**Background**

Battery-pack plants move modules of up to 125 kg between racks, benches and pack trays. The modules are too heavy to carry and must not swing. An equipment maker wants to supply these plants with a floor-mounted, hand-guided pneumatic balancing manipulator arm with its own gripper.

**Goals**

- Float a 125 kg module, or the empty tool, so that one person moves it up or down with at most 120 N.
- Work from 0.95 to 2.6 m from the arm's main axis. Carry modules by their pocket edges from 0.3 to 1.7 m above the floor, always upright.
- Swing at least 300° about the base, and turn the module at least 300°.
- When parked, resist a 150 N sideways push at the module's middle.
- Neither drop nor release the module if the air fails. Release only with both hands (ISO 13851) and a supported load.
- Last ten years at 100,000 lifts a year.

**Constraints**

- 60 arms a year.
- Foot within 900 x 900 mm, on a 250 mm concrete slab. Nothing above 4.0 m.
- At most 800 kg in all, and 350 kg for any one lift during installation.
- Dry plant air at 0.6 to 0.8 MPa. No electrical equipment on the arm.
- Modules are 475 to 484 mm long. Each 8 mm end plate has two pockets, 24 mm wide, 20 mm high and 76 mm apart. Their upper edges lie 73.5 mm below the module's top, with 30 mm free behind.
- Indoor use, 5 to 40 °C.
- The maker is a general machine-building shop with welding, machining, sheet-metal work and painting. It has the usual suppliers of castings, forgings, extrusions, mouldings, rubber, gears, springs, heat treatment and catalogue components.

The designer's answer:

**Reach and lift without a sliding mast**

The module weighs 1,226 N. A carriage on a vertical mast is the obvious way to lift it upright. At 2.6 m, though, the module puts 3.2 kN m on the carriage. With rollers 300 mm apart that is 10.6 kN at each end, and 1% rolling resistance already costs 210 N. The brief allows 120 N.

I take a parallelogram instead. Its pivots turn on small bearings far from the hand, and the elbow stays upright. The links are 1,600 mm long and swing 30° each way, so the lift is 2 x 1,600 x sin 30° = 1,600 mm. With the upper pivot at 2,635 mm, the hook toes travel from 239 to 1,839 mm above the floor.

A single straight arm couldn't also reach in to 0.95 m, so a horizontal forearm of 1,150 mm turns under the elbow, 235 mm beyond the links. Level, the reach is 1,600 + 235 + 1,150 = 2,985 mm. At either end of the lift it is 2,771 mm. The elbow folds to within 18° of straight back, which brings the tool in to about 820 mm with the links level.

**Floating the load**

The upper link runs on behind the head as a 400 mm tail, and an air cylinder pulls it down. Bore 180 and rod 40 leave 24,190 mm² on the rod side. The module needs 1,226 x 1,600 / 400 / 24,190 = 0.20 MPa. I estimate 0.30 MPa for the empty arm, so the loaded arm floats at 0.50 MPa, or 4.8 kN m. At 0.6 MPa, with 5% in hand, the cylinder gives 5.5 kN m. A 160 bore would give 4.3 and fail.

The tail lies in line with the link, so load and cylinder lose leverage together. At the worst angle they differ by 0.9%. Of 12.1 kN at the tail that is 27 N at the hooks, so one pressure serves the whole lift. Two precision regulators hold the empty and loaded pressures. That is simpler than a weighing circuit, but the loaded one must be reset for another module weight. Otherwise a module 25 kg lighter is driven up with 245 N. This stays open: the buyer must say whether weights mix on one arm, and if they do, each needs its own regulator.

The upper link is a 100 x 80 x 5 tube in S355. At the pivot it would see about 100 MPa alone, and the two tail plates stiffen it there. Each hub runs on two sealed double-row ball bearings on a 40 mm pin.

**Three upright axes, pushed by hand**

Slew, elbow and tool swivel need no motors. Each is a spindle in two tapered roller bearings set back to back, with a locknut for preload.

- **Slew:** I estimate 7.6 kN m of tilting, of which the module makes 3.66. Over 158 mm between bearing centres that is 48 kN on each 30220. The hollow spindle sees 89 MPa at its 100 mm seat.
- **Elbow:** about 2.2 kN m, hence 19 kN on each 30212 and 105 MPa at the 60 mm seat.
- **Swivel:** the load hangs on its axis, so 30209 bearings do.

A million lifts make the flange welds the fatigue question. The slew and elbow flanges are therefore welded right through from both sides and faced afterwards. I estimate a swing of 40 MPa in the elbow weld. The swivel spindle is turned from 42CrMo4 in one piece with its flange.

The column is a 200 x 6 tube: 7.6 kN m over 172,000 mm³ is 44 MPa. A half turn under load reverses that, a swing of 88 MPa, so the welds at the gusset and rib ends have yet to be worked out for fatigue. Eight M20 anchors hold an 800 mm base plate. Even if the far pair, 745 mm from the opposite edge, took the whole moment, each anchor would pull 5.1 kN.

Air calipers park the slew and the elbow. An 80 mm piston at 0.6 MPa gives 2.7 kN after its return spring, and levers of 61 to 40 mm make that 4.1 kN at the pads. At a friction of 0.3 and a radius of 236 mm the slew holds about 580 N m, or 190 N at full reach. The elbow holds about 530 N m, or 460 N at the tool. The swivel's single 50 mm cylinder holds only about 30 N m.

Stops with polyurethane buffers leave 350° of slew, 324° of elbow and 340° of swivel.

**Holding on when the air is gone**

Clamping by friction at 0.2 would take 3.1 kN a side before any safety factor, and would depend on pressure. I carry the module on four C45 toes instead, about 307 N each. Lips 4 mm high stand behind the pocket edges, so a loaded jaw can't simply slide open. The jaw cylinders then only position: bore 25 gives about 220 N. The carriages slide on two 20 mm rods.

TPU pads rest on the module while the jaws close. The toes then lie 6 mm below the pocket edges, which leaves 2 mm over the lips.

If pressure fails, a blocking valve in the lift cylinder's port shuts, and check valves keep the jaws closed. Release needs a button in each hand and a cylinder pressure under 0.34 MPa. That is 0.04 x 24,190 / 4 = 242 N, or less than 25 kg on the hooks. The jaw valve's hand-release lever gets round both, so it needs a locked cover, which isn't in the model yet. The logic is built from single catalogue valves. Most sit in a cabinet on the head and three small boxes on the handles, the rest on the lift cylinder and the gripper.

**Making sixty a year**

At this number most of the arm is laser-cut plate and sawn tube, welded. It needs no dedicated tooling, and interface holes and bearing seats can be finished after welding. Long tubes are cut square, and where a joint must be coped or bored, a short end piece is machined and welded on.

Spindles, link hubs and pins are turned. The caliper's C-shaped body, 120 a year, is sand-cast in ductile iron and milled only where it fits. Rod holders and carriages are milled aluminium. The two fork covers are vacuum-formed ABS, with draft for release.

Bearings, seals, lift and jaw cylinders, valves, reservoir, swivel brake and fittings are bought.

Ten air tubes share one 28 mm conduit. It runs through the lower link, hangs in a loop under the elbow, is clipped along the forearm and goes on as a 22 mm conduit in a loop round the swivel. These loops, and the supply hose that climbs the column, are why the axes have stops.

**Assembly and service**

The column is anchored and levelled first. The slew unit is built on the bench and bolted on, and jacking screws bring its axis upright. Head post, fork, links, elbow, cylinder, forearm and tool follow, then hoses, leak test, pressure setting and a proof load of 1.5 times. Spindles are greased through nipples. Changing the slew disc or its bearings means craning off the head.

**Against the brief**

- **Hand force, 120 N:** to be tested. Seals 30 N, balance 30, tube flow 20 and pivots 17 make about 97 N.
- **Working radius:** met, 0.82 to 2.77 m at the worst heights.
- **Pocket-edge height:** the toes travel from 239 to 1,839 mm, upright throughout, but 1,700 mm is not met until a lower pair of handles brings buttons within reach there.
- **Swing and turn:** met, 350° and 340°.
- **Parked push:** not met once the reservoir is empty. With air in it, to be tested; at a pad friction of 0.3 the slew holds 190 N at full reach.
- **Air failure and two-handed release:** provided for at the buttons, with an ISO 13851 type IIIA valve, but not met until the hand-release lever is locked; every failure case is to be tested.
- **Ten years' life:** to be tested, once the column's welds are worked out for a million lifts.
- **Sixty a year:** suits the chosen processes; not costed.
- **Foot:** met, 800 mm square. The anchors go 170 mm into the slab.
- **Height:** met, 3,489 mm over the raised elbow.
- **Mass:** to be weighed. The pieces add up to about 700 kg, which replaces my first budget of 615 and stays under 800. The heaviest lift is about 210 kg.
- **Air only, 0.6 to 0.8 MPa:** met. Nothing is electrical, the lift gives 5.5 kN m at 0.6 MPa against 4.8, and its cylinder and the reservoir are rated for 1 MPa.
- **Module fit:** met from 475 to 484 mm; the closed hook faces stand 485 mm apart. The shortest module, pushed to one side, keeps 1 mm between plate and lip, and the toes are 20 mm wide in 24 mm pockets.
- **Indoor use:** painted, plated or blackened steel and sealed bearings; the temperature range is to be tested.

Some weak spots remain, and four of them must go. The brakes are applied by air, so they hold only while the 15 litre reservoir does. Once it is empty a loaded arm can swing free, so the slew and elbow calipers must be applied by springs and released by air, or by hand to free a pinned person or a stranded module. That takes stronger springs and a larger piston, still to be worked out. A push of about 100 N at the rim of the handles can turn the parked tool, so the swivel brake needs springs and more force as well. At the top of the lift the handle mushrooms stand at 2,525 mm, so a third sits on the cabinet at 1,830 mm. That one is out of reach from the tool at full reach, and with the toes at 1,700 mm the others still stand at 2,386 mm. A second pair of handles, with its own buttons and mushrooms, must be added beside the gripper, clear of the opening jaws; how low has to be worked out from the shortest operator's reach, and the tool may grow wider. The present pair stays, because the lower one sinks to knee height when the toes are at 300 mm. The column also leans under load: the module alone lowers the tool by about 4 mm at full reach.

The model that follows still shows the air-applied brakes, only the high handles and an uncovered hand-release lever on the jaw valve. All four changes must be drawn and tested before we release the arm to you.

design.py (build123d, millimetres) builds the pieces and their assembly, and ends with product, the parts list, where each made piece names the folder of its shop programs. Part 1 of 5:

FILE: design.py
"""Air-balanced lifting arm for 125 kg: column, slewing head, parallelogram, elbow, forearm and hook gripper."""

from collections import namedtuple
from contextlib import contextmanager
from math import acos, asin, atan2, cos, degrees, hypot, pi, radians, sin, sqrt, tan

from build123d import *


# ---------------------------------------------------------------- axes and links
LINK, LINK_SPACING, PIVOT_Z = 1600, 205, 2635
DROP, SWING = 27, 30  # the links stand 27 down, and swing 30 each way from level
TAIL = 400  # lever 4:1; the tail lies in line with the link, so that one pressure floats the load over the whole lift
ELBOW_REACH, FOREARM = 235, 1150
BASE_TURN, FOLD, TOOL_TURN = 10, 19, -7

# ---------------------------------------------------------------- threads: pitch, tap drill, clearance hole
PITCH = {4: 0.7, 5: 0.8, 6: 1, 8: 1.25, 10: 1.5, 12: 1.75, 16: 2}
TAP_DRILL = {4: 3.3, 5: 4.2, 6: 5, 8: 6.8, 10: 8.5, 12: 10.2, 16: 14}
CLEAR = {4: 4.5, 5: 5.5, 6: 6.6, 8: 9, 10: 11, 12: 13.5, 16: 17.5, 20: 24}
COUNTERBORE = {5: 10, 6: 11, 10: 18}
SUNK_HEAD = {5: 11.2, 10: 22.4}  # ISO 10642
G18, G18_PITCH, G18_DRILL, G18_DEPTH = 9.73, 0.907, 8.8, 10  # ISO 228 G1/8
G12, G12_PITCH = 20.96, 1.814  # ISO 228 G1/2
AIR_WAY, LIFT_TUBE, LIFT_WAY = 9, 16, 12  # bore of the 12 tube; the tube from the relay to the cylinder, and its bore
FINE = 1.5  # pitch of glands, panel necks and cylinder noses
LEAD_IN, SPIGOT_PLAY, TUBE_PLAY = 1, 0.2, 0.4
STRAP_W, STRAP_T = 4.8, 1.2  # cable ties
EDGE_BREAK = 0.25  # on cut edges that a hand meets; pieces that neither the mill nor the tumbler takes are dressed by hand
SEAT_PRESS, BALL_PRESS, BUSH_PRESS = 0.03, 0.01, 0.045  # seats of cups are N7, of ball bearings K7; wrapped bushes come oversize

# ---------------------------------------------------------------- column
BASE, BASE_T, BASE_R, BASE_VENT = 800, 25, 30, 180
ANCHOR_EDGE, ANCHOR_SIDE, LEVEL_SIDE, ANCHOR_L = 345, 220, 110, 70
COLUMN_D, COLUMN_WALL, COLUMN_TOP = 200, 6, 1310
GUSSET_T, GUSSET_H, GUSSET_TOE, GUSSET_HEAD, SNIPE = 15, 450, 450, 140, 12
GUSSET_KNEE, GUSSET_R = (280, 185), 400
FLANGE_D, FLANGE_T, FLANGE_BORE, FLANGE_BOLTS = 330, 25, 180, 140
PILOT_D, PILOT_H = 210, 6
FLANGE_RIB_T, FLANGE_RIB_H, FLANGE_RIB_R = 12, 125, 160
SADDLE_T, SADDLE_W, SADDLE_AT, NECK = 6, 70, 155, 42
SHUT_OFF_Z, FILTER_Z = 285, 2075
ANGLE_W, ANGLE_H, ANGLE_SCREWS = 60, 50, (22, 40)

# ---------------------------------------------------------------- swivels: bearings, seal, locknut and their span
Swivel = namedtuple("Swivel", "bore outer width cone cup rib shoulder seal_d seal_w pitch nut_d nut_w lock span hollow length")
SLEW = Swivel(100, 180, 37, 34, 29, 133, 160, 120, 15, 2, 130, 32, 6, 195, 60, 258)  # ISO 355 30220, seal 120x180x15, nut M100x2
ELBOW = Swivel(60, 110, 23.75, 22, 19, 81, 100, 75, 12, 2, 90, 24, 5, 140, 20, 172)  # ISO 355 30212, seal 75x110x12, nut M60x2
WRIST = Swivel(45, 85, 20.75, 19, 16, 63, 75, 55, 8, 1.5, 68, 20, 4, 73, 16, 107)  # ISO 355 30209, seal 55x85x8, nut M45x1.5
SEAL_GAP, THREAD_OVER, CONTACT_ANGLE = 2, 4, 15
NIPPLE, NIPPLE_DEPTH, END_COVER_W = 6, 8, 12  # DIN 71412 grease nipples

# ---------------------------------------------------------------- slew unit
PEDESTAL_D, COLLAR_D, COLLAR_T = 216, 245, 12
PEDESTAL_RIB_T, PEDESTAL_RIB_H, PEDESTAL_RIB_R = 10, 200, 150
DISC_T, SLEW_DISC_R, SLEW_DISC_BORE, SLEW_DISC_SCREWS = 6, 250, 200, 115
STOP_AT, STOP_W, STOP_HORN, STOP_H = 198, 20, 16, 18
STOP_FOOT, STOP_PITCH, STOP_TURN = (72, 8), 15, 305  # the block's foot, and the holes that it can be moved by
HUB_FLANGE_D, HUB_BOLTS, SLEW_NECK, SLEW_PILOT = 315, 136, 28, 110
SLEW_FLANGE_T, SLEW_GROOVE_UNDER, SLEW_GROOVE_TOP = 24, 8, 14  # faced from 25 plate; its weld's K groove
BRACKET_T, BRACKET_R, BRACKET_BORE, BRACKET_W, BRACKET_L = 12, 100, 150, 76, 182
# the stop lever, its two buffers and the bracket's fork lie behind the pedestal
LEVER_AT, LEVER_W, LEVER_NOSE, LEVER_PIN, LEVER_HOLE, LEVER_PLAY = 85, 30, 16, 16, 16.25, 0.5
BUFFER_T, SLEW_BUFFER_L, PRONG_W, PRONG_L = 24, 57, 21, 175

# ---------------------------------------------------------------- brake caliper: x from the disc's rim outward, z from the disc's top face
CALIPER, CALIPER_X, CALIPER_NOSE, CALIPER_Z, CALIPER_T, CALIPER_CAP_T, TIE = 110, -35, 46, 50, 12, 16, 47
CALIPER_SHOULDER, CALIPER_R = 22, 10  # where the body's plate narrows to the jaw
CAST_DRAFT, CAST_R, CAST_STOCK = 1.5, 3, 1.5
BLOCK_W, BLOCK_H, BLOCK_NOSE, BLOCK_SHOULDER, BLOCK_TIP, SLEW_BLOCK_L, TIE_SINK = 80, 25, 29, 10, 28, 43, 9
EAR_L, EAR_H, EAR_PLAY, HINGE_D, HINGE_L = 28, 28, 0.5, 12, 16  # ISO 7379 shoulder screws
REST_AT = 24  # from the hinge to the set screw that the caliper rests on
VENT_D, VENT_AT, RECESS_D, RECESS_H = 3, 30, 40, 1.5
BARREL_D, BARREL_BORE, BARREL_H, BARREL_HEAD, BARREL_SEAT, BARREL_BOSS = 100, 80, 54, 8, 2, 30
PISTON_H, PISTON_ROD, RING_GROOVE_D, RING_GROOVE_W, RING_BORE, RING_CORD = 14, 20, 75, 4, 74, 3  # O-ring 74x3
JAW_W, JAW_BACK, JAW_BOTTOM, JAW_TIP, JAW_R, JAW_BOSS = 34, 9, -27, -28, 8, 38
PAD_AT, PAD_L, PAD_T, PAD_GAP, JAW_GAP = -14, 24, 6, 0.5, 0.5
FULCRUM, FULCRUM_D, FULCRUM_PLAY = (26, 33.5), 10, 0.2  # the levers' pivot in the jaw
BRAKE_LEVER_H, BRAKE_LEVER_T, SOLE = 22, 8, 34.2  # the last from the levers' axis to the pad's face
NOSE_RISE = 2.5  # the levers' noses stand so high with the brake off
NOSE_PIN, NOSE_JOURNAL, NOSE_PLAY, NOSE_SLOT, ROD_END, SHOE_NECK = 12, 8, 0.1, 14, 9, 18
SPRING_D, SPRING_WIRE, SPRING_FREE, SPRING_COILS = 42, 3.5, 54, 3
SPRING_L = BARREL_H - BARREL_HEAD - PISTON_H

# ---------------------------------------------------------------- head
PLATFORM_T, PLATFORM_REAR, PLATFORM_W = 20, 400, 110
POST_H, POST_FLANGE_T, FOOT_T, FORK_BOLTS, FORK_HOLE, DOWEL = 595, 20, 25, 132, 130, 10
CHANNEL_W, CHANNEL_OUT, CHANNEL_T, CHANNEL_H = 140, 110, 5, 560
STRAP_X, STRAP_Z, CHECK_Z = 45, (255, 530), 305
LUG_T, LUG_R, LUG_ROOT, CLEVIS_RISE, CLEVIS_DROP = 25, 36, 85, 42, 45
CLEVIS_PIN, BUSH_D, EAR_T, EAR_W, EAR_R, EAR_GAP, CLEVIS_T = 30, 34, 15, 170, 32, 26, 15
FORK_GAP, CHEEK_T, ROOF_T, ROOF_W = 150, 15, 15, 110
CHEEK = [(120, 0), (120, 420), (95, 510), (60, 540)]
COVER_DEPTH, COVER_LEAN, COVER_KNEE, COVER_SLOPE, COVER_R = 53, 40, 405, 12, 8
COVER_SKIRT, COVER_WALL, COVER_DRAFT, COVER_SCREW = 13, 2.3, 3, 6  # formed from 3 sheet
TANK_D, TANK_H, TANK_DOME, TANK_WALL, TANK_Y, TANK_Z = 200, 530, 42, 2.5, 270, 1780
SHEET = 1.5
CABINET, CABINET_Y, CABINET_Z, DOOR_LIP, LID_PLAY = (400, 440, 140), 160, 2020, 22, 0.2
LID_SCREW, TAPPING_HOLE, STANDOFF_D = 8, 3.3, 20
GLAND, BULKHEAD, BUTTON = 32, 20, 22
# places on the cabinet's back wall
VALVE_AT = {"empty": (115, 118), "loaded": (-115, 118), "selector": (0, 60), "relay": (-30, -50), "descent": (50, -85), "manifold": (-10, -175),
            "run": (80, -20), "supply": (-100, 15), "running": (50, 20), "brakes": (125, 35),
            "jaws": (0, 185), "set down": (55, 100), "unload": (0, 95), "release": (-50, 120)}
BULKHEAD_AT = {"supply": (110, -100), "brake": (120, -170), "tank": (-150, -100), "light": (-165, 65), "pilot": (-165, 10), "sense": (-120, -65)}
CONDUIT_AT, SILENCER_AT, LIFT_GLAND_AT, VALVE_SCREW, STUB_H = (165, -40), (140, 60), (-35, 95), 15, 12
PANEL_AT = {"stop": (-190, 90), "key": (-135, 100)}  # low on the cabinet's rear side

# ---------------------------------------------------------------- lift cylinder, bore 180, rod 40, stroke 400
CYL_BORE, CYL_ROD, CYL_CAP, CYL_BOLTS, CYL_FOOT, CYL_BARREL, CYL_HEAD, CYL_BOSS = 180, 40, 200, 78, 30, 435, 50, 70
TIE_ROD, HOSE_TIES = 16, (65, 385)
ROD_THREAD, ROD_THREAD_L, EYE_H, EYE_D, EYE_W, EYE_THREAD_L = 36, 72, 125, 80, 43, 56  # rod and rod end as ISO 15552 and ISO 8139
CYL_BOSS_H, EYE_NUT = 12, (55, 14)  # DIN 936 M36x2

# ---------------------------------------------------------------- links
LINK_H, LINK_W, LINK_WALL = 100, 80, 5
HUB_D, HUB_L = 100, 144
HUB_BORE, HUB_STOCK = 70, 140
PIN_D, BALL_D, BALL_W, BALL, SPACER_D, SPACER_BORE = 40, 80, 23, 9, 50, 41  # ISO 15 4208, two rows
SPACER_COLLAR, SHIM_PLAY, PIN_LEAD = (68.5, 24), 0.1, 2
PIN_PLAY, PIN_THREAD, CAP_D, CAP_T, TAIL_CAP_D, TAIL_CAP_RIM = 0.02, 21, 62, 8, 85, 5
PIN_SHORT = 1  # so that the caps clamp the cheeks, not the pin
TAIL_T, TAIL_GAP, TAIL_R, TAIL_PIN, TAIL_TOP, TAIL_HEEL, TAIL_RIB = 12, 44, 55, 35, 80, (15, -58), (-440, -280, 200)
TAIL_BLOCK, TAIL_BLOCK_AT, TAIL_BLOCK_TURN, TAIL_SCREW = (30, 70), (220, -6), -25, 22
TAIL_CLIP = (290, 45)  # carries the supply hose, on the far plate
WAY_D, CONDUIT_WAYS, TUBE_WAY = 50, (312, 1510), 1310
TOOLING_D, TOOLING_AT = 5, 26  # holes under the pin caps that hold a cheek while it is bored

# ---------------------------------------------------------------- elbow
ELBOW_FRONT, ELBOW_REAR, ELBOW_BOTTOM, ELBOW_CROWN, ELBOW_SWEEP = 115, 70, 275, 62, 50
ELBOW_PLATE_T, SADDLE_TIP, FRONT_AT = 10, 35, 85
ELBOW_CAP_D, ELBOW_CAP_H, ELBOW_CAP_SCREWS, ELBOW_CAP_SINK, CAP_WALL, CAP_PILOT = 146, 28, 65, 6, 5, 4
ELBOW_DISC_R, ELBOW_DISC_GAP, ELBOW_DISC_BORE, ELBOW_DISC_SCREWS = 230, 12, 160, 140
ELBOW_FLANGE_T, ELBOW_PILOT_H, ELBOW_HEAD_D, ELBOW_HEAD_H = 18, 2, 90, 12
ELBOW_HUB_D, ELBOW_CONE_D, ELBOW_CONE_H, ELBOW_GROOVE = 130, 110, 12, 9
# a dog on the disc meets two buffers under the elbow, before the folded forearm's conduit meets the raised lower link
ELBOW_CLEAR, DOG, DOG_W, DOG_T, DOG_SCREWS, STRIKER_FROM, STRIKER_T, BRIDGE_L = 18, (86, 190), 28, 10, (100, 145), 150, 10, 60

# ---------------------------------------------------------------- forearm and tool swivel
ARM, ARM_WALL, ARM_FLANGE_D, ARM_FLANGE_T, ARM_ROOT, ARM_END_T, ARM_MITRE, ARM_TIP = 90, 4, 310, 15, 60, 35, 40, 30
ARM_SEAM = 70  # the tube is longer than the mill's travel, so its coped end is welded on
ARM_SCREWS, ARM_JACKS, ARM_DISC_SCREWS = (45, 75, 105, 135, 165), (60, 120), (30, 90, 150)
ARM_RIB_T, ARM_RIB_H, ARM_RIB_R = 10, 80, 145
ARM_CLIPS, CLIP_L, CLIP_SCREW, CLIP_RISE, CONDUIT, DROP_CONDUIT, BRANCH_CONDUIT = (320, 570, 810, 1000), 80, 30, 7, 28, 22, 14
WRIST_D, WRIST_CAP_D, WRIST_CAP_H, WRIST_CAP_SCREWS = 110, 70, 34, 49
TOOL_FLANGE_D, TOOL_FLANGE_T, TOOL_BOLTS, TOOL_JACKS, TOOL_PILOT, WRIST_NECK = 150, 15, 62, 46, 50, 2
WRIST_LID_T, WRIST_LID_SCREWS, WRIST_LID_HOLE = 3, 27, 42
WRIST_DISC_R, WRIST_DISC_T, WRIST_PEG = 110, 4, 67
# the swivel's stop: a lever between two buffers, in a channel under the forearm
WRIST_STOP, WRIST_STOP_AT, WRIST_BUFFER_L = (60, 90, 16), 80, 32
WRIST_LEVER_AT, WRIST_LEVER_TIP, WRIST_LEVER_W, WRIST_LEVER_NOSE, WRIST_LEVER_T = 125, 58, 20, 10, 8
WRIST_LEVER_PIN, WRIST_LEVER_HOLE = 10, 10.2
WRIST_BRAKE, WRIST_BRAKE_BORE, WRIST_BRAKE_H, WRIST_BRAKE_AT, WRIST_BRAKE_TURN, WRIST_BRAKE_Z = 64, 50, 35, 98, 40, 8
WRIST_BRACKET_T, WRIST_BRAKE_SCREW, WRIST_RAM = 8, 25, 16
STUB_D, STUB_NECK, STUB_L, STUB_PILOT, CROSS_BOLTS = 60, 41, 70, 9, (23, 47)
SOCKET_D, SOCKET_PLAY = 52, 0.06  # the bore clears the tube's tolerance and its weld bead
SOCKET_L, SOCKET_DEPTH = 190, 75  # the post is taller than the mill, so its bored end is welded on, far below the bore

# ---------------------------------------------------------------- post and handles: z from the top of the gripper's channel
POST, POST_WALL, POST_L, POST_CLIP, POST_TIE = 60, 5, 835, 700, 290
HANDLE_D, HANDLE_WALL, HANDLE_HALF, HANDLE_H, HANDLE_R, HANDLE_Y, HANDLE_Z = 28, 2, 280, 490, 56, 92, 310
TIE_PLATE_W, TIE_PLATE_T = 84, 10
NOTCH_PLAY, ROOT_GAP = 1.5, 2  # each plate is two halves, notched for a post that may be 1% over size
STAY_D, STAY_WALL, STAY_X, STAY_Y, STAY_H, STAY_R = 16, 2, 245, 30, 480, 24
BOX_STRAP, BOX_STRAP_SCREW = (80, 20, 6), 20  # flat seats on the round stays
BOX, BOX_Z, BOX_LIP, BOX_SCREW, BUTTONS, BUTTON_DEPTH = (140, 190, 86), 395, 20, 55, (40, -12, -60), 42
BOX_TUBE, BOX_GLAND_Z = (-38, 20), 26  # where the gripper's tube and the conduit enter the box's bottom
VALVE_PLATE, BOX_VALVE_AT = (62, 128, 4), {"manifold": 30, "either hand": 0, "third": -30}  # on the box's floor
VALVE_BOX, VALVE_BOX_AT, VALVE_BOX_LIP, VALVE_BOX_SCREW = (90, 135, 55), (25, 190), 17, 40
TWO_HAND_X = 14

# ---------------------------------------------------------------- gripper
BEAM_L, BEAM_W, BEAM_H, BEAM_T, DRAIN_D = 480, 140, 48, 5, 20
SPINE_D, SPINE_WALL, SPINE_END, SPINE_CAP = 50, 4, 200, 6
HOLDER_X, HOLDER_T, HOLDER_W, HOSE_HOLE, HOSE_Z = 60, 20, 128, 16, -50
GUIDE_D, GUIDE_L, GUIDE_Y, GUIDE_Z, GUIDE_BUSH, GUIDE_BUSH_L = 20, 580, 48, -80, 23, 25
GUIDE_SEAT, RAM_POCKET, RAM_POCKET_Z, RAM_SEAT = 20.03, (72, 48, 5.5), -38, 8
BONE_D, BONE_T = 38, 10
CARRIAGE, CARRIAGE_EDGE, BAR_SINK, JAW_STROKE = (150, 140, 35), 5, 11, 40
RAM_D, RAM_BORE, RAM_L, RAM_NOSE, RAM_ROD, RAM_Y, RAM_Z = 30, 25, 109.5, 22, 10, 20, -30  # ISO 6432
RAM_PITCH, RAM_NOSE_L, RAM_NUT, RAM_PORT = 1.25, 22, (27, 8), 8
RAM_EYE_AT, RAM_EYE_D, RAM_EYE_W = 116, 8, 16  # the tail that every ISO 6432 cylinder has
SENSOR_STUD, SENSOR_L, SENSOR_OUT = 32, 70, 17  # each is set by its stud
FEELER_AT, FEELER, FEELER_STUD = (-24, -78), (14, 20, 22), 28  # the plunger valves that the closed carriages press
JAW_VALVE, JAW_VALVE_X, JAW_VALVE_PITCH, JAW_VALVE_SCREW = (120, 38, 24), 130, 14, 52
SPARE_BEAM_X, SPARE_APRON = -110, (37, -88)  # spare threads for other tooling, blanked by screws
JAW_LUG, JAW_LUG_X, JAW_LUG_SCREW = (20, 50, 45), 160, 16
HOOK_BAR, HOOK_BAR_L, HOOK_BAR_X, HOOK_BAR_SCREW = 45, 100, 260, 16
HOOK_W, HOOK_T, HOOK_H, HOOK_TOE, HOOK_TOE_H, HOOK_Y, HOOK_SCREWS = 16, 20, 160, 25, 10, 38, (12, 32)
LIP_W, LIP_H = 6, 4
APRON_T, APRON_W, APRON_TONGUE, APRON_SHOULDER, APRON_SCREW = 4, 230, 100, -76, (25, -26)
APRON = [(72, -12), (72, -42), (90, -68), (90, -150), (40, -150)]
BUMPER, BUMPER_Y, BUMPER_SCREW, BUMPER_SINK = (210, 50, 20), 72, (70, 60), 10

# ---------------------------------------------------------------- worked out from the sizes above
TAIL_END = (TAIL, 0)
CYL_X = TAIL * cos(radians(DROP))
PEDESTAL_TOP = COLUMN_TOP - PILOT_H + SLEW.length
PLATFORM_Z = PEDESTAL_TOP + SLEW_NECK + SLEW_FLANGE_T
POST_Z = PLATFORM_Z + PLATFORM_T
FOOT_Z = POST_Z + POST_H + POST_FLANGE_T
FORK_Z = FOOT_Z + FOOT_T
CLEVIS_Z = POST_Z + CLEVIS_RISE
COLUMN_L = COLUMN_TOP - FLANGE_T - BASE_T
CHANNEL_DEPTH = CHANNEL_OUT - sqrt((COLUMN_D / 2) ** 2 - (CHANNEL_W / 2 - CHANNEL_T) ** 2)
HOLDER_H = -BEAM_T - GUIDE_Z + CARRIAGE[2] / 2
PLATFORM_BOLTS = [22.5 * k for k in range(1, 16)]  # the cylinder lug takes the sixteenth place
EIGHT = [22.5 + 45 * k for k in range(8)]
THREE, FOUR = [0, 120, 240], [0, 90, 180, 270]
DIAGONALS = [45, 135, 225, 315]
SIX = [30 + 60 * k for k in range(6)]
UPRIGHT, FLIP = Rot(90, 0, 0), Rot(180, 0, 0)
ON_FLOOR = (Align.CENTER, Align.CENTER, Align.MIN)
HANGING = (Align.CENTER, Align.CENTER, Align.MAX)


def cylinder_length(drop):
    """From the clevis pin to the tail pin, with the links so many degrees down."""
    a = radians(drop)
    return hypot(TAIL * cos(a) - CYL_X, PIVOT_Z + TAIL * sin(a) - CLEVIS_Z)


STROKE_OUT = cylinder_length(SWING) - cylinder_length(DROP)
STROKE_IN = cylinder_length(DROP) - cylinder_length(-SWING)
LEVER = (cylinder_length(0.5) - cylinder_length(-0.5)) / radians(1)  # with the links level
ROD_SHOULDER = cylinder_length(DROP) - CLEVIS_DROP - CLEVIS_T - EYE_H - ROD_THREAD_L + EYE_THREAD_L - LEAD_IN


# ================================================================ features that many pieces share
def ring(radius, angles):
    return [(radius * cos(radians(a)), radius * sin(radians(a))) for a in angles]


def spun(point, angle):
    return tuple(Vector(point).rotate(Axis.Z, angle))[:2]


def both_ways(angles):
    return [way * a for a in angles for way in (1, -1)]


def corners(x, y):
    return [(x, y), (-x, y), (-x, -y), (x, -y)]


def facing(origin, normal, x_dir=None):
    """A place whose z axis is the normal."""
    return Plane(origin, x_dir=x_dir, z_dir=normal).location


def tangent(point, centre, radius, side):
    """Where a line from the point touches the circle."""
    dx, dy = point[0] - centre[0], point[1] - centre[1]
    a = atan2(dy, dx) + side * acos(radius / hypot(dx, dy))
    return centre[0] + radius * cos(a), centre[1] + radius * sin(a)


def half_section(*points):
    """A sketch of (radius, z) corners, to revolve about z."""
    with BuildSketch(Plane.XZ) as sketch:
        Polygon(*points, align=None)
    return sketch.sketch


def rims(part, *where):
    """The round edges about the z axis at each (diameter, z)."""
    return [e for e in part.edges().filter_by(GeomType.CIRCLE)
            for d, z in where if abs(2 * e.radius - d) < 0.01 and (e.arc_center - Vector(0, 0, z)).length < 0.01]


def near(sketch, *points):
    """The sketch's corners nearest to the points."""
    return [sketch.vertices().sort_by_distance((*p, 0))[0] for p in points]


def break_outline(part):
    """Both edges round a plate's outline."""
    faces = part.faces().sort_by(Axis.Z)
    chamfer([edge for face in (faces[0], faces[-1]) for edge in face.outer_wire().edges()], EDGE_BREAK)


def through(d, points):
    """Holes right through a flat piece."""
    with Locations(*points):
        Hole(d / 2)


def blind(d, depth, places, thread=0, thread_depth=0):
    """Drilled holes that end in the drill's point, each going down its place's z axis."""
    mouth = [(thread / 2, 0), (thread / 2, -thread_depth), (d / 2, -thread_depth)] if thread else [(d / 2, 0)]
    with BuildPart() as drill:
        revolve(half_section((0, 0), *mouth, (d / 2, -depth), (0, -depth - d / 2 / tan(radians(59)))), Axis.Z)
    with Locations(*places):
        add(drill.part, mode=Mode.SUBTRACT)


Threads = namedtuple("Threads", "size depth places")


def tapped(size, depth, places):
    """Blind threads, drilled three pitches deeper."""
    blind(TAP_DRILL[size], depth + 3 * PITCH[size], places, size, depth)


def counterbored(size, depth, places):
    """Clearance holes with room for a cap screw's head."""
    with Locations(*places):
        CounterBoreHole(CLEAR[size] / 2, COUNTERBORE[size] / 2, depth)


def pierced(d, depth, places):
    """Holes through one wall, each going down its place's z axis."""
    with Locations(*places):
        Cylinder(d / 2, depth, align=HANGING, mode=Mode.SUBTRACT)


def box_section(width, height, wall):
    """Cold-formed hollow section, across x."""
    with BuildSketch(Plane.YZ) as sketch:
        RectangleRounded(width, height, 2 * wall)
        RectangleRounded(width - 2 * wall, height - 2 * wall, wall, mode=Mode.SUBTRACT)
    return sketch.sketch


def folded_section(plane, width, depth, t):
    """A U folded at an inner radius of one thickness, its back on the plane's x axis."""
    with BuildSketch(plane) as sketch:
        with Locations((0, depth)):
            RectangleRounded(width, 2 * depth, 2 * t)
            RectangleRounded(width - 2 * t, 2 * depth - 2 * t, t, mode=Mode.SUBTRACT)
            Rectangle(2 * width, 2 * depth, align=(Align.CENTER, Align.MIN), mode=Mode.SUBTRACT)
    return sketch.sketch


def tray(length, width, depth):
    """Four sides folded up from a floor; the sides close to a narrow seam above a corner relief."""
    for plane, span, run in ((Plane.YZ, width, length), (Plane.XZ, length, width)):
        extrude(folded_section(plane, span, depth, SHEET), amount=run / 2 - 2 * SHEET, both=True)
    for way in (1, -1):
        with Locations((0, way * (width - SHEET) / 2, 2 * SHEET)):
            Box(length - 2 * SHEET - 2 * LID_PLAY, SHEET, depth - 2 * SHEET, align=ON_FLOOR)
        with Locations((way * (length - SHEET) / 2, 0, 2 * SHEET)):
            Box(SHEET, width - 2 * SHEET - 2 * LID_PLAY, depth - 2 * SHEET, align=ON_FLOOR)


def lid_size(box, lip):
    return box[0] + 2 * (SHEET + LID_PLAY), box[1] + 2 * (SHEET + LID_PLAY), lip


def lid_screws(size, z, along):
    """Places on the outside of a tray's two long sides."""
    return [facing((way * size[0] / 2, y, z), (way, 0, 0)) for way in (1, -1) for y in along]


def plain_tube(d, bore, length):
    with BuildPart() as part:
        Cylinder(d / 2, length, align=ON_FLOOR)
        Hole(bore / 2)
    return part.part


def sleeve_seats(s):
    """The heights of the two shoulders that the cups lie on."""
    return s.seal_w + SEAL_GAP + s.width, s.seal_w + SEAL_GAP + s.span - s.width


def sleeve_bores(s):
    """Two seats for tapered roller bearings, back to back; the seal's end is at z = 0."""
    (first, second), seat = sleeve_seats(s), (s.outer - SEAT_PRESS) / 2
    return half_section((0, -DISC_T), (seat, -DISC_T), (seat, first), (s.shoulder / 2, first), (s.shoulder / 2, second),
                        (seat, second), (seat, s.length), (0, s.length))


def nipple_seat(s, d, turn=0):
    """On the outside of a sleeve, midway between its bearings."""
    return Rot(0, 0, turn) * facing((d / 2, 0, sum(sleeve_seats(s)) / 2), (1, 0, 0))


def grease_way(s, seat):
    pierced(TAP_DRILL[NIPPLE], s.outer / 2, [seat])
    pierced(NIPPLE, NIPPLE_DEPTH, [seat])


def spindle_relief(s):
    """The thread's relief: from, to, diameter."""
    end = s.seal_w + SEAL_GAP + s.span - 1
    return end - 2 * s.pitch, end, s.bore - 1.5 * s.pitch


def spindle_end(s):
    return s.seal_w + SEAL_GAP + s.span + s.nut_w + THREAD_OVER


def spindle_section(s, *root):
    """Seal land, bearing seats, relief and locknut thread above the root's corners; z = 0 is the sleeve's mouth."""
    shoulder, r, (start, end, relief), top = s.seal_w + SEAL_GAP, s.bore / 2, spindle_relief(s), spindle_end(s)
    land = [(s.seal_d / 2, shoulder - LEAD_IN), (s.seal_d / 2 - LEAD_IN, shoulder), (r, shoulder)]
    thread = [(r, start), (relief / 2, start), (relief / 2, end), (r, end), (r, top - s.pitch), (r - s.pitch, top)]
    return half_section((s.hollow / 2, root[0][1]), *root, *land, *thread, (s.hollow / 2, top))


def pin(d, length):
    with BuildPart() as part:
        Cylinder((d - PIN_PLAY) / 2, length, align=ON_FLOOR)
        chamfer(part.edges().filter_by(GeomType.CIRCLE), PIN_LEAD)
        ends = [Pos(0, 0, length), FLIP]
        if length > 4 * PIN_THREAD:
            tapped(12, PIN_THREAD, ends)
        else:
            Hole(TAP_DRILL[12] / 2)
            pierced(12, PIN_THREAD, ends)
    return part.part


def web(r0, r1, head, height, t, toe, knee=None):
    """A rib that stands against a tube of radius r0; its corner is cut away for the tube's weld. With a knee, its edge is hollow."""
    with BuildPart() as part:
        with BuildSketch() as outline:
            Polygon((r0 + SNIPE, 0), (r1, 0), (r1, toe), *[knee] * bool(knee), (head, height), (r0, height), (r0, SNIPE), align=None)
            if knee:
                fillet(near(outline, knee), GUSSET_R)
        extrude(amount=t)
    return part.part


# ================================================================ column
ANCHORS = [spun((side, -ANCHOR_EDGE), a) for a in FOUR for side in (-ANCHOR_SIDE, ANCHOR_SIDE)]
LEVELLERS = [spun((-LEVEL_SIDE, -ANCHOR_EDGE), a) for a in FOUR]
ANGLE_HOLES = [facing((COLUMN_D / 2 + SADDLE_T, 0, z), (1, 0, 0)) for z in ANGLE_SCREWS]
COLUMN_THREADS = Threads(6, COLUMN_WALL + 1, [facing((-COLUMN_D / 2, 0, SHUT_OFF_Z - BASE_T + z), (-1, 0, 0)) for z in ANGLE_SCREWS])


def make_base_plate():
    with BuildPart() as part:
        with BuildSketch():
            RectangleRounded(BASE, BASE, BASE_R)
            Circle(BASE_VENT / 2, mode=Mode.SUBTRACT)  # vents the column
        extrude(amount=BASE_T)
        chamfer(part.faces().sort_by(Axis.Z)[-1].outer_wire().edges(), EDGE_BREAK)
        through(CLEAR[20], ANCHORS)
        through(16, LEVELLERS + ring(ANCHOR_EDGE, FOUR))  # levelling screws and lifting eyes
    return part.part


def make_column_tube():
    with BuildPart() as part:
        Cylinder(COLUMN_D / 2, COLUMN_L, align=ON_FLOOR)
        Hole(COLUMN_D / 2 - COLUMN_WALL)
        pierced(*COLUMN_THREADS)
    return part.part


def make_gusset():
    with BuildPart() as part:
        add(web(COLUMN_D / 2, GUSSET_TOE, GUSSET_HEAD, GUSSET_H, GUSSET_T, 10, GUSSET_KNEE))
        chamfer([e for e in part.edges().filter_by(Plane.XY) if e.center().X > COLUMN_D / 2 + SNIPE and e.center().Y > 1], EDGE_BREAK)
    return part.part


def make_flange_rib():
    return web(COLUMN_D / 2, FLANGE_RIB_R, COLUMN_D / 2 + 8, FLANGE_RIB_H, FLANGE_RIB_T, 8)


def make_column_flange():
    with BuildPart() as part:
        Cylinder(FLANGE_D / 2, FLANGE_T, align=ON_FLOOR)
        with Locations((0, 0, FLANGE_T)):
            CounterBoreHole(FLANGE_BORE / 2, (PILOT_D + SPIGOT_PLAY) / 2, PILOT_H + 2)
        chamfer(rims(part, (FLANGE_D, 0), (FLANGE_D, FLANGE_T), (PILOT_D + SPIGOT_PLAY, FLANGE_T)), LEAD_IN)
        through(CLEAR[16], ring(FLANGE_BOLTS, EIGHT))
    return part.part


def make_valve_bracket():
    with BuildPart() as part:
        with BuildSketch():
            with Locations((SADDLE_AT, 0)):
                Circle(SADDLE_W / 2)
                Rectangle(SADDLE_AT - COLUMN_D / 4, SADDLE_W, align=(Align.MAX, Align.CENTER))
                Circle((NECK + 0.5) / 2, mode=Mode.SUBTRACT)
            Circle(COLUMN_D / 2, mode=Mode.SUBTRACT)
        extrude(amount=SADDLE_T)
    return part.part


def make_valve_angle():
    """Carries the shut-off valve; x = 0 is the column's axis."""
    back, t = COLUMN_D / 2, SADDLE_T
    with BuildPart() as part:
        with BuildSketch(Plane.XZ):
            with BuildLine():
                FilletPolyline((back + t / 2, ANGLE_H), (back + t / 2, t / 2), (SADDLE_AT + ANGLE_W / 2, t / 2), radius=1.5 * t)
            trace(line_width=t)
        extrude(amount=ANGLE_W / 2, both=True)
        through(NECK + 0.5, [(SADDLE_AT, 0)])
        pierced(CLEAR[6], t, ANGLE_HOLES)
    return part.part


# ================================================================ slew unit
SLEW_NIPPLE = nipple_seat(SLEW, PEDESTAL_D, -45)


def make_pedestal_sleeve():
    """Drawn collar down: z = 0 is the face under the brake disc."""
    foot, spigot = SLEW.length - PILOT_H - FLANGE_T, DISC_T - 1
    with BuildPart() as part:
        revolve(half_section((0, -spigot), (SLEW_DISC_BORE / 2, -spigot), (SLEW_DISC_BORE / 2, 0), (COLLAR_D / 2, 0),
                             (COLLAR_D / 2, COLLAR_T), (PEDESTAL_D / 2, COLLAR_T),
                             (PEDESTAL_D / 2, foot), (PILOT_D / 2, foot), (PILOT_D / 2, SLEW.length), (0, SLEW.length)), Axis.Z)
        revolve(sleeve_bores(SLEW), Axis.Z, mode=Mode.SUBTRACT)
        chamfer(rims(part, (SLEW.outer - SEAT_PRESS, -spigot), (SLEW.outer - SEAT_PRESS, SLEW.length),
                     (SLEW_DISC_BORE, -spigot), (PILOT_D, SLEW.length), (COLLAR_D, 0), (COLLAR_D, COLLAR_T)), LEAD_IN)
        pierced(6, COLLAR_T, [(*p, COLLAR_T) for p in ring(SLEW_DISC_SCREWS, EIGHT)])
        grease_way(SLEW, SLEW_NIPPLE)
    return part.part


def make_pedestal_flange():
    with BuildPart() as part:
        Cylinder(FLANGE_D / 2, FLANGE_T, align=ON_FLOOR)
        Hole((PILOT_D + SPIGOT_PLAY) / 2)
        chamfer(rims(part, (FLANGE_D, 0), (FLANGE_D, FLANGE_T), (PILOT_D + SPIGOT_PLAY, FLANGE_T)), LEAD_IN)
        through(CLEAR[16], ring(FLANGE_BOLTS, EIGHT))
        through(16, ring(FLANGE_BOLTS, DIAGONALS))  # jacking screws level the slew axis
    return part.part


def make_pedestal_rib():
    return web(PEDESTAL_D / 2, PEDESTAL_RIB_R, PEDESTAL_D / 2 + 8, PEDESTAL_RIB_H, PEDESTAL_RIB_T, 8)


STOP_HOLES = [STOP_TURN + STOP_PITCH * (k + 0.5) for k in range(360 // STOP_PITCH)]
STOP_SCREWS = ring(STOP_AT, both_ways([STOP_PITCH / 2]))


def make_slew_disc():
    with BuildPart() as part:
        Cylinder(SLEW_DISC_R, DISC_T, align=ON_FLOOR)
        Hole((SLEW_DISC_BORE + 0.4) / 2)
        through(CLEAR[6], ring(SLEW_DISC_SCREWS, EIGHT))
        through(CLEAR[8], ring(STOP_AT, STOP_HOLES))  # for the swing stop, and for the key that sets the caliper's rest
    return part.part


def make_stop_block():
    """x = 0 is the slew axis."""
    with BuildPart() as part:
        with Locations((STOP_AT, 0)):
            Box(STOP_W, *STOP_FOOT, align=ON_FLOOR)
            Box(STOP_W, STOP_HORN, STOP_H, align=ON_FLOOR)
        through(8, STOP_SCREWS)
    return part.part


def make_slew_spindle():
    """The seal's land runs on through the flange, flush with its top face; the pilot above it centres the platform."""
    face = -SLEW_NECK - SLEW_FLANGE_T
    end = face - PILOT_H
    with BuildPart() as part:
        revolve(spindle_section(SLEW, (SLEW_PILOT / 2 - LEAD_IN, end), (SLEW_PILOT / 2, end + LEAD_IN),
                                (SLEW_PILOT / 2, face), (SLEW.seal_d / 2, face)), Axis.Z)
    return part.part


def make_slew_flange():
    """Welded right through to the spindle, from a groove on each side, with the root ground out before the second side.
    A fillet of throat 6 covers the lower groove, and the top is faced after welding."""
    bore = SLEW.seal_d + SPIGOT_PLAY
    with BuildPart() as part:
        Cylinder(HUB_FLANGE_D / 2, SLEW_FLANGE_T, align=ON_FLOOR)
        Hole(bore / 2)
        chamfer(rims(part, (HUB_FLANGE_D, 0), (HUB_FLANGE_D, SLEW_FLANGE_T)), LEAD_IN)
        chamfer(rims(part, (bore, 0)), SLEW_GROOVE_UNDER)
        chamfer(rims(part, (bore, SLEW_FLANGE_T)), SLEW_GROOVE_TOP)
        through(16, ring(HUB_BOLTS, PLATFORM_BOLTS))
        through(12, [(0, LEVER_AT)])
    return part.part


def make_brake_bracket():
    """Its arm carries the slew brake, and its fork the stop lever's buffers."""
    slot, behind = LEVER_W + 2 * BUFFER_T, (Align.CENTER, Align.MAX)
    with BuildPart() as part:
        with BuildSketch():
            Circle(BRACKET_R)
            Rectangle(BRACKET_L, BRACKET_W, align=(Align.MIN, Align.CENTER))
            Rectangle(slot + 2 * PRONG_W, PRONG_L, align=behind)
            Rectangle(slot, PRONG_L, align=behind, mode=Mode.SUBTRACT)
            Circle(BRACKET_BORE / 2, mode=Mode.SUBTRACT)
        extrude(amount=BRACKET_T)
    return part.part


def make_stop_lever():
    """Its nose meets the stop block, and it gives 4 degrees of slew into a buffer: 35 J, the loaded arm at 0.55 m/s at full reach.
    x = 0 is the slew axis."""
    tip = STOP_AT + STOP_W / 2
    side = [(LEVER_AT, LEVER_W / 2), (PRONG_L, LEVER_W / 2), (BRACKET_L, LEVER_NOSE / 2), (tip, LEVER_NOSE / 2)]
    with BuildPart() as part:
        with BuildSketch():
            Polygon(*[(x, -y) for x, y in side], *side[::-1], align=None)
            with Locations((LEVER_AT, 0)):
                Circle(LEVER_W / 2)
        extrude(amount=BRACKET_T)
        through(LEVER_HOLE, [(LEVER_AT, 0)])
    return part.part


def buffer(length, height):
    """Polyurethane of 90 Shore A, squeezed along y."""
    with BuildPart() as part:
        Box(length, BUFFER_T, height, align=(Align.MAX, Align.CENTER, Align.MIN))
    return part.part


def make_slew_buffer():
    return buffer(SLEW_BUFFER_L, BRACKET_T)


# ================================================================ brake caliper, the same at the slew and the elbow
CALIPER_REAR, CALIPER_TOP = CALIPER_X - CALIPER / 2, CALIPER_Z + CALIPER_T
EAR_X = CALIPER_REAR + EAR_L / 2
EAR_Z = CALIPER_Z - EAR_H + BLOCK_H / 2
PAD_X = (PAD_AT - PAD_L / 2, PAD_AT + PAD_L / 2)
TOE_Z = -DISC_T - JAW_GAP - PAD_T
NOSE_ARM, PAD_ARM = FULCRUM[0] - CALIPER_X, FULCRUM[0] - PAD_AT  # the levers press 1.5 times as hard as the piston
LEVER_GAP, LEVER_TILT = JAW_BOSS + 2 * FULCRUM_PLAY, degrees(asin(NOSE_RISE / NOSE_ARM))
TIES = [(CALIPER_X + x, y) for x, y in corners(TIE, TIE)]
BARREL_Z = CALIPER_TOP - BARREL_SEAT
BLOCK_THREADS = Threads(10, 19, [facing((0, way * BLOCK_W / 2, BLOCK_H / 2), (0, way, 0)) for way in (1, -1)])
TIE_THREADS = Threads(6, 14, [(*p, CALIPER_TOP) for p in TIES])
FULCRUM_SEATS = [facing((FULCRUM[0], way * JAW_BOSS / 2, FULCRUM[1]), (0, way, 0)) for way in (1, -1)]
LEVER_PLACE = Pos(FULCRUM[0], 0, FULCRUM[1]) * Rot(0, LEVER_TILT, 0)
SHOE_SEATS = [facing((0, way * LEVER_GAP / 2, 0), (0, way, 0)) for way in (1, -1)]
EAR_HOLES = [facing((EAR_X, way * CALIPER / 2, EAR_Z), (0, way, 0)) for way in (1, -1)]
ELBOW_BLOCK_L = ELBOW_DISC_R + EAR_X + BLOCK_NOSE - FRONT_AT - ELBOW_PLATE_T


def brake_block(length):
    """It lies between the caliper's ears, and its tip ends just short of the levers' noses; x = 0 is the line of the ears' hinge."""
    side = [(BLOCK_NOSE - length, BLOCK_W / 2), (BLOCK_SHOULDER, BLOCK_W / 2), (BLOCK_NOSE, BLOCK_TIP / 2)]
    with BuildPart() as part:
        with BuildSketch():
            Polygon(*[(x, -y) for x, y in side], *side[::-1], align=None)
        extrude(amount=BLOCK_H)
        tapped(*BLOCK_THREADS)
        through(6, [(REST_AT, 0)])
    return part.part


def make_slew_brake_block():
    return brake_block(SLEW_BLOCK_L)


def make_elbow_brake_block():
    return brake_block(ELBOW_BLOCK_L)


def brake_casting():
    """The caliper's body as it leaves the sand, parted on y = 0: the cylinder's plate, a rib for the ears and the C-shaped jaw."""
    top, under, toe = CALIPER_TOP + 2 * CAST_STOCK, CALIPER_Z - CAST_STOCK, TOE_Z + CAST_STOCK
    neck, heel = CALIPER_NOSE - 2 * CAST_R, CALIPER_REAR + EAR_L
    side = [(CALIPER_REAR - CAST_R, CALIPER / 2), (CALIPER_SHOULDER, CALIPER / 2), (neck, JAW_W / 2 + CAST_R)]
    with BuildPart() as jaw:
        with BuildSketch(Plane.XZ) as outline:
            Polygon((JAW_TIP, JAW_BOTTOM), (CALIPER_NOSE, JAW_BOTTOM), (CALIPER_NOSE, top), (JAW_BACK, top),
                    (JAW_BACK, toe), (JAW_TIP, toe), align=None)
            fillet(near(outline, (JAW_BACK, toe), (CALIPER_NOSE, JAW_BOTTOM)), JAW_R)
            fillet(near(outline, (JAW_TIP, JAW_BOTTOM)), JAW_R)
        extrude(amount=JAW_W / 2, both=True, taper=CAST_DRAFT)
        fillet([e for e in jaw.edges() if abs(e.center().Y) > JAW_W / 2 - 0.01 and e.center().Z < CALIPER_TOP], CAST_R)
    with BuildPart() as part:
        with BuildSketch(Plane.XZ) as outline:
            Polygon((CALIPER_REAR, EAR_Z), (heel, EAR_Z), (heel, under), (CALIPER_NOSE, under), (CALIPER_NOSE, top), (CALIPER_REAR, top), align=None)
            with Locations((EAR_X, EAR_Z)):
                Circle(EAR_L / 2)
            fillet(near(outline, (heel, under)), CAST_R + 1)
        extrude(amount=CALIPER / 2, both=True, taper=CAST_DRAFT)
        with BuildSketch() as plan:
            Polygon(*[(x, -y) for x, y in side], *side[::-1], align=None)
            fillet(near(plan, *[(CALIPER_SHOULDER, y) for y in both_ways([CALIPER / 2])]), CALIPER_R)
        extrude(amount=2 * top, mode=Mode.INTERSECT)
        fillet([e for e in part.edges() if abs(e.center().Y) > CALIPER / 4 + 1 and e.bounding_box().size.Y < CALIPER / 2 - 1
                and (e.bounding_box().max.Z < CALIPER_Z + 1 or e.center().X < EAR_X - TIE_SINK)], CAST_R - 1)
        add(jaw.part)
        with BuildSketch(Plane.XZ):
            with Locations(FULCRUM):
                Circle(BRAKE_LEVER_H / 2)
        extrude(amount=JAW_BOSS / 2 + CAST_STOCK, both=True, taper=CAST_DRAFT)
        roots = [e for e in part.edges() if e.center().X > JAW_BACK - 1 and abs(e.center().Y) < (JAW_W + 1) / 2]
        fillet([e for e in roots if e.is_closed or abs(e.center().Z - under) < CAST_STOCK > e.bounding_box().size.Z], CAST_R - 1)
    return part.part


def ear_gap():
    """What is milled from between the ears; its floor lies on the rest screw."""
    with BuildSketch(Plane.XY.offset(CALIPER_Z)) as sketch:
        with Locations((EAR_X + BLOCK_NOSE, 0)):
            RectangleRounded(CALIPER / 2 + CALIPER_R, BLOCK_W + 2 * EAR_PLAY, CALIPER_R + 1, align=(Align.MAX, Align.CENTER))
    return sketch.sketch


def make_brake_body():
    casting, gap = brake_casting(), ear_gap()
    with BuildPart() as part:
        add(casting)
        split(bisect_by=Plane.XY.offset(CALIPER_TOP), keep=Keep.BOTTOM)
        extrude(gap, amount=-CALIPER_Z, mode=Mode.SUBTRACT)
        with Locations((0, 0, TOE_Z)):  # the lower pad's seat
            Box(CALIPER / 2, CALIPER, PAD_T, align=(Align.MAX, Align.CENTER, Align.MIN), mode=Mode.SUBTRACT)
        with Locations(*FULCRUM_SEATS):
            Cylinder(BRAKE_LEVER_H / 2 + 1, 2 * CAST_STOCK, align=ON_FLOOR, mode=Mode.SUBTRACT)
        with Locations((CALIPER_X, 0, CALIPER_TOP)):
            CounterBoreHole(PISTON_ROD / 2, (BARREL_D + SPIGOT_PLAY) / 2, BARREL_SEAT, 2 * CALIPER_T)
        through(VENT_D, [(CALIPER_X, VENT_AT)])  # vents the spring's room
        tapped(*TIE_THREADS)
        pierced(8, JAW_BOSS, FULCRUM_SEATS[:1])
        pierced(HINGE_D, CALIPER / 2, EAR_HOLES)
    return part.part


BRAKE_LEVER_HOLES = {FULCRUM_D + FULCRUM_PLAY: (0, 0), CLEAR[8]: (-PAD_ARM, 0), NOSE_JOURNAL + NOSE_PLAY: (-NOSE_ARM, 0)}

def make_brake_lever():
    """Drawn flat; x = 0 is its pivot."""
    with BuildPart() as part:
        with BuildSketch():
            with Locations((-NOSE_ARM / 2, 0)):
                SlotCenterToCenter(NOSE_ARM, BRAKE_LEVER_H)
        extrude(amount=BRAKE_LEVER_T)
        for d, hole in BRAKE_LEVER_HOLES.items():
            through(d, [hole])
    return part.part


def make_nose_pin():
    """Its journals lie in the two levers, and its middle in the piston rod's slot."""
    length = LEVER_GAP + 2 * BRAKE_LEVER_T
    with BuildPart() as part:
        Cylinder(NOSE_PIN / 2, LEVER_GAP - NOSE_PLAY)
        Cylinder(NOSE_JOURNAL / 2, length)
        for d, span in ((NOSE_JOURNAL, length), (NOSE_PIN, LEVER_GAP - NOSE_PLAY)):
            chamfer(rims(part, (d, span / 2), (d, -span / 2)), LEAD_IN / 2)
    return part.part


def make_brake_shoe():
    """Carries the upper pad. Its neck is screwed between the levers, which bear on its two ledges; z = 0 is the levers' axis."""
    with BuildPart() as part:
        with BuildSketch(Plane.XY.offset(PAD_T - SOLE)):
            RectangleRounded(PAD_L, LEVER_GAP + 2 * BRAKE_LEVER_T, CAST_R)
        extrude(amount=SOLE - PAD_T - BRAKE_LEVER_H / 2)
        with BuildSketch():
            RectangleRounded(SHOE_NECK, LEVER_GAP, LEAD_IN)
        extrude(amount=BRAKE_LEVER_H / 2, both=True)
        pierced(8, LEVER_GAP, SHOE_SEATS[:1])
    return part.part


def make_brake_barrel():
    room, top = BARREL_H - BARREL_HEAD, BARREL_H + CALIPER_CAP_T
    with BuildPart() as part:
        Cylinder(BARREL_D / 2, BARREL_H, align=ON_FLOOR)
        Cylinder(BARREL_BOSS / 2, top, align=ON_FLOOR)
        pierced(BARREL_BORE, room, [(0, 0, room)])
        pierced(RECESS_D, RECESS_H, [(0, 0, room + RECESS_H)])  # lets the air in over the piston
        chamfer(rims(part, (BARREL_BORE, 0), (BARREL_D, 0), (BARREL_BOSS, top)), LEAD_IN)
        Hole(G18_DRILL / 2)
        pierced(G18, G18_DEPTH, [(0, 0, top)])
    return part.part


def make_brake_cap():
    with BuildPart() as part:
        with BuildSketch():
            RectangleRounded(CALIPER, CALIPER, 5)
            Circle((BARREL_BOSS + SPIGOT_PLAY) / 2, mode=Mode.SUBTRACT)
        extrude(amount=CALIPER_CAP_T)
        counterbored(6, TIE_SINK, [(*p, CALIPER_CAP_T) for p in corners(TIE, TIE)])
    return part.part


PISTON_ROD_L = BARREL_Z + SPRING_L - FULCRUM[1] - NOSE_RISE + ROD_END


def make_brake_piston():
    r, rod, land = (BARREL_BORE - SPIGOT_PLAY) / 2, (PISTON_ROD - 0.05) / 2, (PISTON_H - RING_GROOVE_W) / 2
    with BuildPart() as part:
        revolve(half_section((0, -PISTON_ROD_L), (rod, -PISTON_ROD_L), (rod, 0), (r, 0), (r, land), (RING_GROOVE_D / 2, land),
                             (RING_GROOVE_D / 2, PISTON_H - land), (r, PISTON_H - land), (r, PISTON_H), (0, PISTON_H)), Axis.Z)
        chamfer(rims(part, (2 * rod, -PISTON_ROD_L), (2 * r, PISTON_H)), LEAD_IN)
        with BuildSketch(Plane.XZ):  # the nose pin's slot
            with Locations((0, ROD_END - PISTON_ROD_L)):
                SlotOverall(NOSE_SLOT, NOSE_PIN + NOSE_PLAY)
        extrude(amount=PISTON_ROD, both=True, mode=Mode.SUBTRACT)
    return part.part


def make_brake_spring():
    """Fitted at 32 and solid at 21. New pads take 2 of that stroke, and pads that are worn to their limit of 1.5 each take 7."""
    return plain_tube(SPRING_D, SPRING_D - 2 * SPRING_WIRE, SPRING_L)


# ================================================================ head
DOWELS = ring(FORK_BOLTS, (0, 180))
STRAP_SCREWS = [(x, z) for x in both_ways([STRAP_X]) for z in STRAP_Z]


def make_platform():
    with BuildPart() as part:
        with BuildSketch() as outline:
            Circle(HUB_FLANGE_D / 2)
            Rectangle(PLATFORM_REAR, PLATFORM_W, align=(Align.MIN, Align.CENTER))
            fillet(outline.vertices().group_by(Axis.X)[-1], 20)
            Circle((SLEW_PILOT + 0.5) / 2, mode=Mode.SUBTRACT)
        extrude(amount=PLATFORM_T)
        break_outline(part)
        through(CLEAR[16], ring(HUB_BOLTS, PLATFORM_BOLTS))
    return part.part


def make_head_post():
    return plain_tube(COLUMN_D, COLUMN_D - 2 * COLUMN_WALL, POST_H)


def make_post_flange():
    with BuildPart() as part:
        Cylinder(HUB_FLANGE_D / 2, POST_FLANGE_T, align=ON_FLOOR)
        break_outline(part)
        Hole(FLANGE_BORE / 2)
        through(CLEAR[16], ring(FORK_BOLTS, EIGHT))
        through(DOWEL, DOWELS)
    return part.part


def make_post_channel():
    """Its back carries the reservoir on one side of the post and the cabinet on the other."""
    with BuildPart() as part:
        extrude(folded_section(Plane.XZ, CHANNEL_W, CHANNEL_DEPTH, CHANNEL_T), amount=-CHANNEL_H)
        through(CLEAR[8], STRAP_SCREWS)
        through(5, [(x, CHECK_Z) for x in both_ways([VALVE_SCREW])])
    return part.part


def make_cylinder_lug():
    pivot, neck = (CYL_X, CLEVIS_RISE), (CYL_X - 150, CLEVIS_RISE + 6)
    with BuildPart() as part:
        with BuildSketch() as outline:
            Polygon((COLUMN_D / 2 + SNIPE, 0), (CYL_X + LUG_R, 0), (CYL_X + LUG_R, CLEVIS_RISE), pivot, tangent(neck, pivot, LUG_R, -1), neck,
                    (COLUMN_D / 2 + SNIPE, LUG_ROOT), (COLUMN_D / 2, LUG_ROOT), (COLUMN_D / 2, SNIPE), align=None)
            with Locations(pivot):
                Circle(LUG_R)
                Circle(BUSH_D / 2, mode=Mode.SUBTRACT)
            fillet(near(outline, neck), 100)
        extrude(amount=LUG_T)
    return part.part


def make_fork_foot():
    with BuildPart() as part:
        Cylinder(HUB_FLANGE_D / 2, FOOT_T, align=ON_FLOOR)
        break_outline(part)
        Hole(FORK_HOLE / 2)
        through(16, ring(FORK_BOLTS, EIGHT))
        through(DOWEL, DOWELS)
    return part.part


def cheek_outline(below=0):
    right = [(CHEEK[0][0], -below), *CHEEK[1:]]
    return right + [(-x, y) for x, y in reversed(right)]


HEAD_PIVOTS = [(0, PIVOT_Z - FORK_Z), (0, PIVOT_Z - FORK_Z - LINK_SPACING)]


def tooling_holes(pivots):
    return [(x, y + side) for x, y in pivots for side in both_ways([TOOLING_AT])]


def cover_screws(z, out=0):
    return [facing((way * (CHEEK[0][0] + out), HEAD_PIVOTS[0][1], z), (way, 0, 0)) for way in (1, -1)]


COVER_THREADS = Threads(5, 10, cover_screws(CHEEK_T - COVER_SKIRT + COVER_SCREW))


def make_fork_cheek():
    with BuildPart() as part:
        with BuildSketch() as outline:
            Polygon(*cheek_outline(), align=None)
            fillet([v for v in outline.vertices() if v.Y > 0], 30)
        extrude(amount=CHEEK_T)
        through(PIN_D, HEAD_PIVOTS)
        through(TOOLING_D, tooling_holes(HEAD_PIVOTS))
        tapped(*COVER_THREADS)
    return part.part


def make_fork_roof():
    with BuildPart() as part:
        Box(ROOF_W, FORK_GAP, ROOF_T, align=ON_FLOOR)
    return part.part


def cover_room(below=60):
    """The inside of the fork cover, carried on below its rim and past its open end."""
    with BuildPart() as part:
        with BuildSketch(Plane.XY.offset(COVER_SKIRT + 2)) as outline:
            Polygon(*cheek_outline(below), align=None)
        extrude(outline.sketch, amount=-COVER_SKIRT - 8, taper=-COVER_DRAFT)
        extrude(outline.sketch, amount=COVER_DEPTH - COVER_SKIRT - 2, taper=COVER_LEAN)
        split(bisect_by=Plane((0, COVER_KNEE, COVER_DEPTH), z_dir=(0, sin(radians(COVER_SLOPE)), cos(radians(COVER_SLOPE)))), keep=Keep.BOTTOM)
        fillet([e for e in part.edges() if e.bounding_box().max.Z > 0 and e.center().Y > 0], COVER_R)
    return part.part


COVER_SCREWS = cover_screws(COVER_SCREW, COVER_WALL + (COVER_SKIRT + 2) * tan(radians(COVER_DRAFT)))


def make_fork_cover():
    room = cover_room()
    with BuildPart() as part:
        add(room)
        offset(amount=COVER_WALL)
        add(room, mode=Mode.SUBTRACT)
        split(bisect_by=Plane.XY)
        split(bisect_by=Plane.XZ.offset(-4), keep=Keep.BOTTOM)
        pierced(CLEAR[5], 2 * COVER_WALL, COVER_SCREWS)
    return part.part


def make_clevis_plate():
    with BuildPart() as part:
        with BuildSketch():
            RectangleRounded(CYL_CAP, CYL_CAP, 15)
        extrude(amount=CLEVIS_T)
        through(CLEAR[16], corners(CYL_BOLTS, CYL_BOLTS))
    return part.part


def make_clevis_ear():
    right = [tangent((EAR_W / 2, CLEVIS_DROP - 8), (0, 0), EAR_R, -1), (EAR_W / 2, CLEVIS_DROP - 8), (EAR_W / 2, CLEVIS_DROP)]
    with BuildPart() as part:
        with BuildSketch():
            Polygon(*right, *[(-x, y) for x, y in reversed(right)], align=None)
            Circle(EAR_R)
            Circle(CLEVIS_PIN / 2, mode=Mode.SUBTRACT)
        extrude(amount=EAR_T)
    return part.part


CABINET_SCREWS = [(x, POST_Z + z - CABINET_Z) for x, z in STRAP_SCREWS]
VALVE_SCREWS = [(x + side, y) for x, y in VALVE_AT.values() for side in both_ways([VALVE_SCREW])]
DOOR_SCREWS = both_ways([CABINET[1] / 2 - 60])
SILENCER = facing((SILENCER_AT[0], -CABINET[1] / 2, SILENCER_AT[1]), (0, -1, 0))
LIFT_GLAND = facing((-CABINET[0] / 2, *LIFT_GLAND_AT), (-1, 0, 0))
PANEL = {role: facing((-CABINET[0] / 2, *p), (-1, 0, 0), (0, 1, 0)) for role, p in PANEL_AT.items()}


def make_cabinet():
    with BuildPart() as part:
        tray(*CABINET)
        through(CLEAR[8], CABINET_SCREWS)
        through(CLEAR[5], VALVE_SCREWS)
        through(BULKHEAD + 0.5, BULKHEAD_AT.values())
        through(GLAND + 0.5, [CONDUIT_AT])
        pierced(BULKHEAD + 0.5, SHEET, [SILENCER])
        pierced(GLAND + 0.5, SHEET, [LIFT_GLAND])
        pierced(BUTTON + 0.5, SHEET, PANEL.values())  # IEC 60947-5-1 22 mm panel holes
        pierced(TAPPING_HOLE, SHEET, lid_screws(CABINET, CABINET[2] - LID_SCREW, DOOR_SCREWS))
    return part.part


def lid(box, lip, along):
    size = lid_size(box, lip)
    with BuildPart() as part:
        tray(*size)
        pierced(CLEAR[4], SHEET, lid_screws(size, 2 * SHEET + LID_SCREW, along))
    return part.part


def make_cabinet_door():
    return lid(CABINET, DOOR_LIP, DOOR_SCREWS)


def make_cabinet_spacer():
    return plain_tube(STANDOFF_D, CLEAR[8], CABINET_Y - CHANNEL_OUT)


# ================================================================ links
def link_tube():
    """Runs from the head's hub toward -x."""
    extrude(box_section(LINK_W, LINK_H, LINK_WALL).moved(Pos(-HUB_D / 2, 0, 0)), amount=HUB_D - LINK)


LINK_WAYS = [*[Pos(-x, 0, -LINK_H / 2) * FLIP for x in CONDUIT_WAYS], Pos(-TUBE_WAY, 0, LINK_H / 2)]


def make_upper_link():
    with BuildPart() as part:
        link_tube()
    return part.part


def make_lower_link():
    """The conduit runs inside, from one hole to the other."""
    with BuildPart() as part:
        link_tube()
        pierced(WAY_D, LINK_WALL, LINK_WAYS)
    return part.part
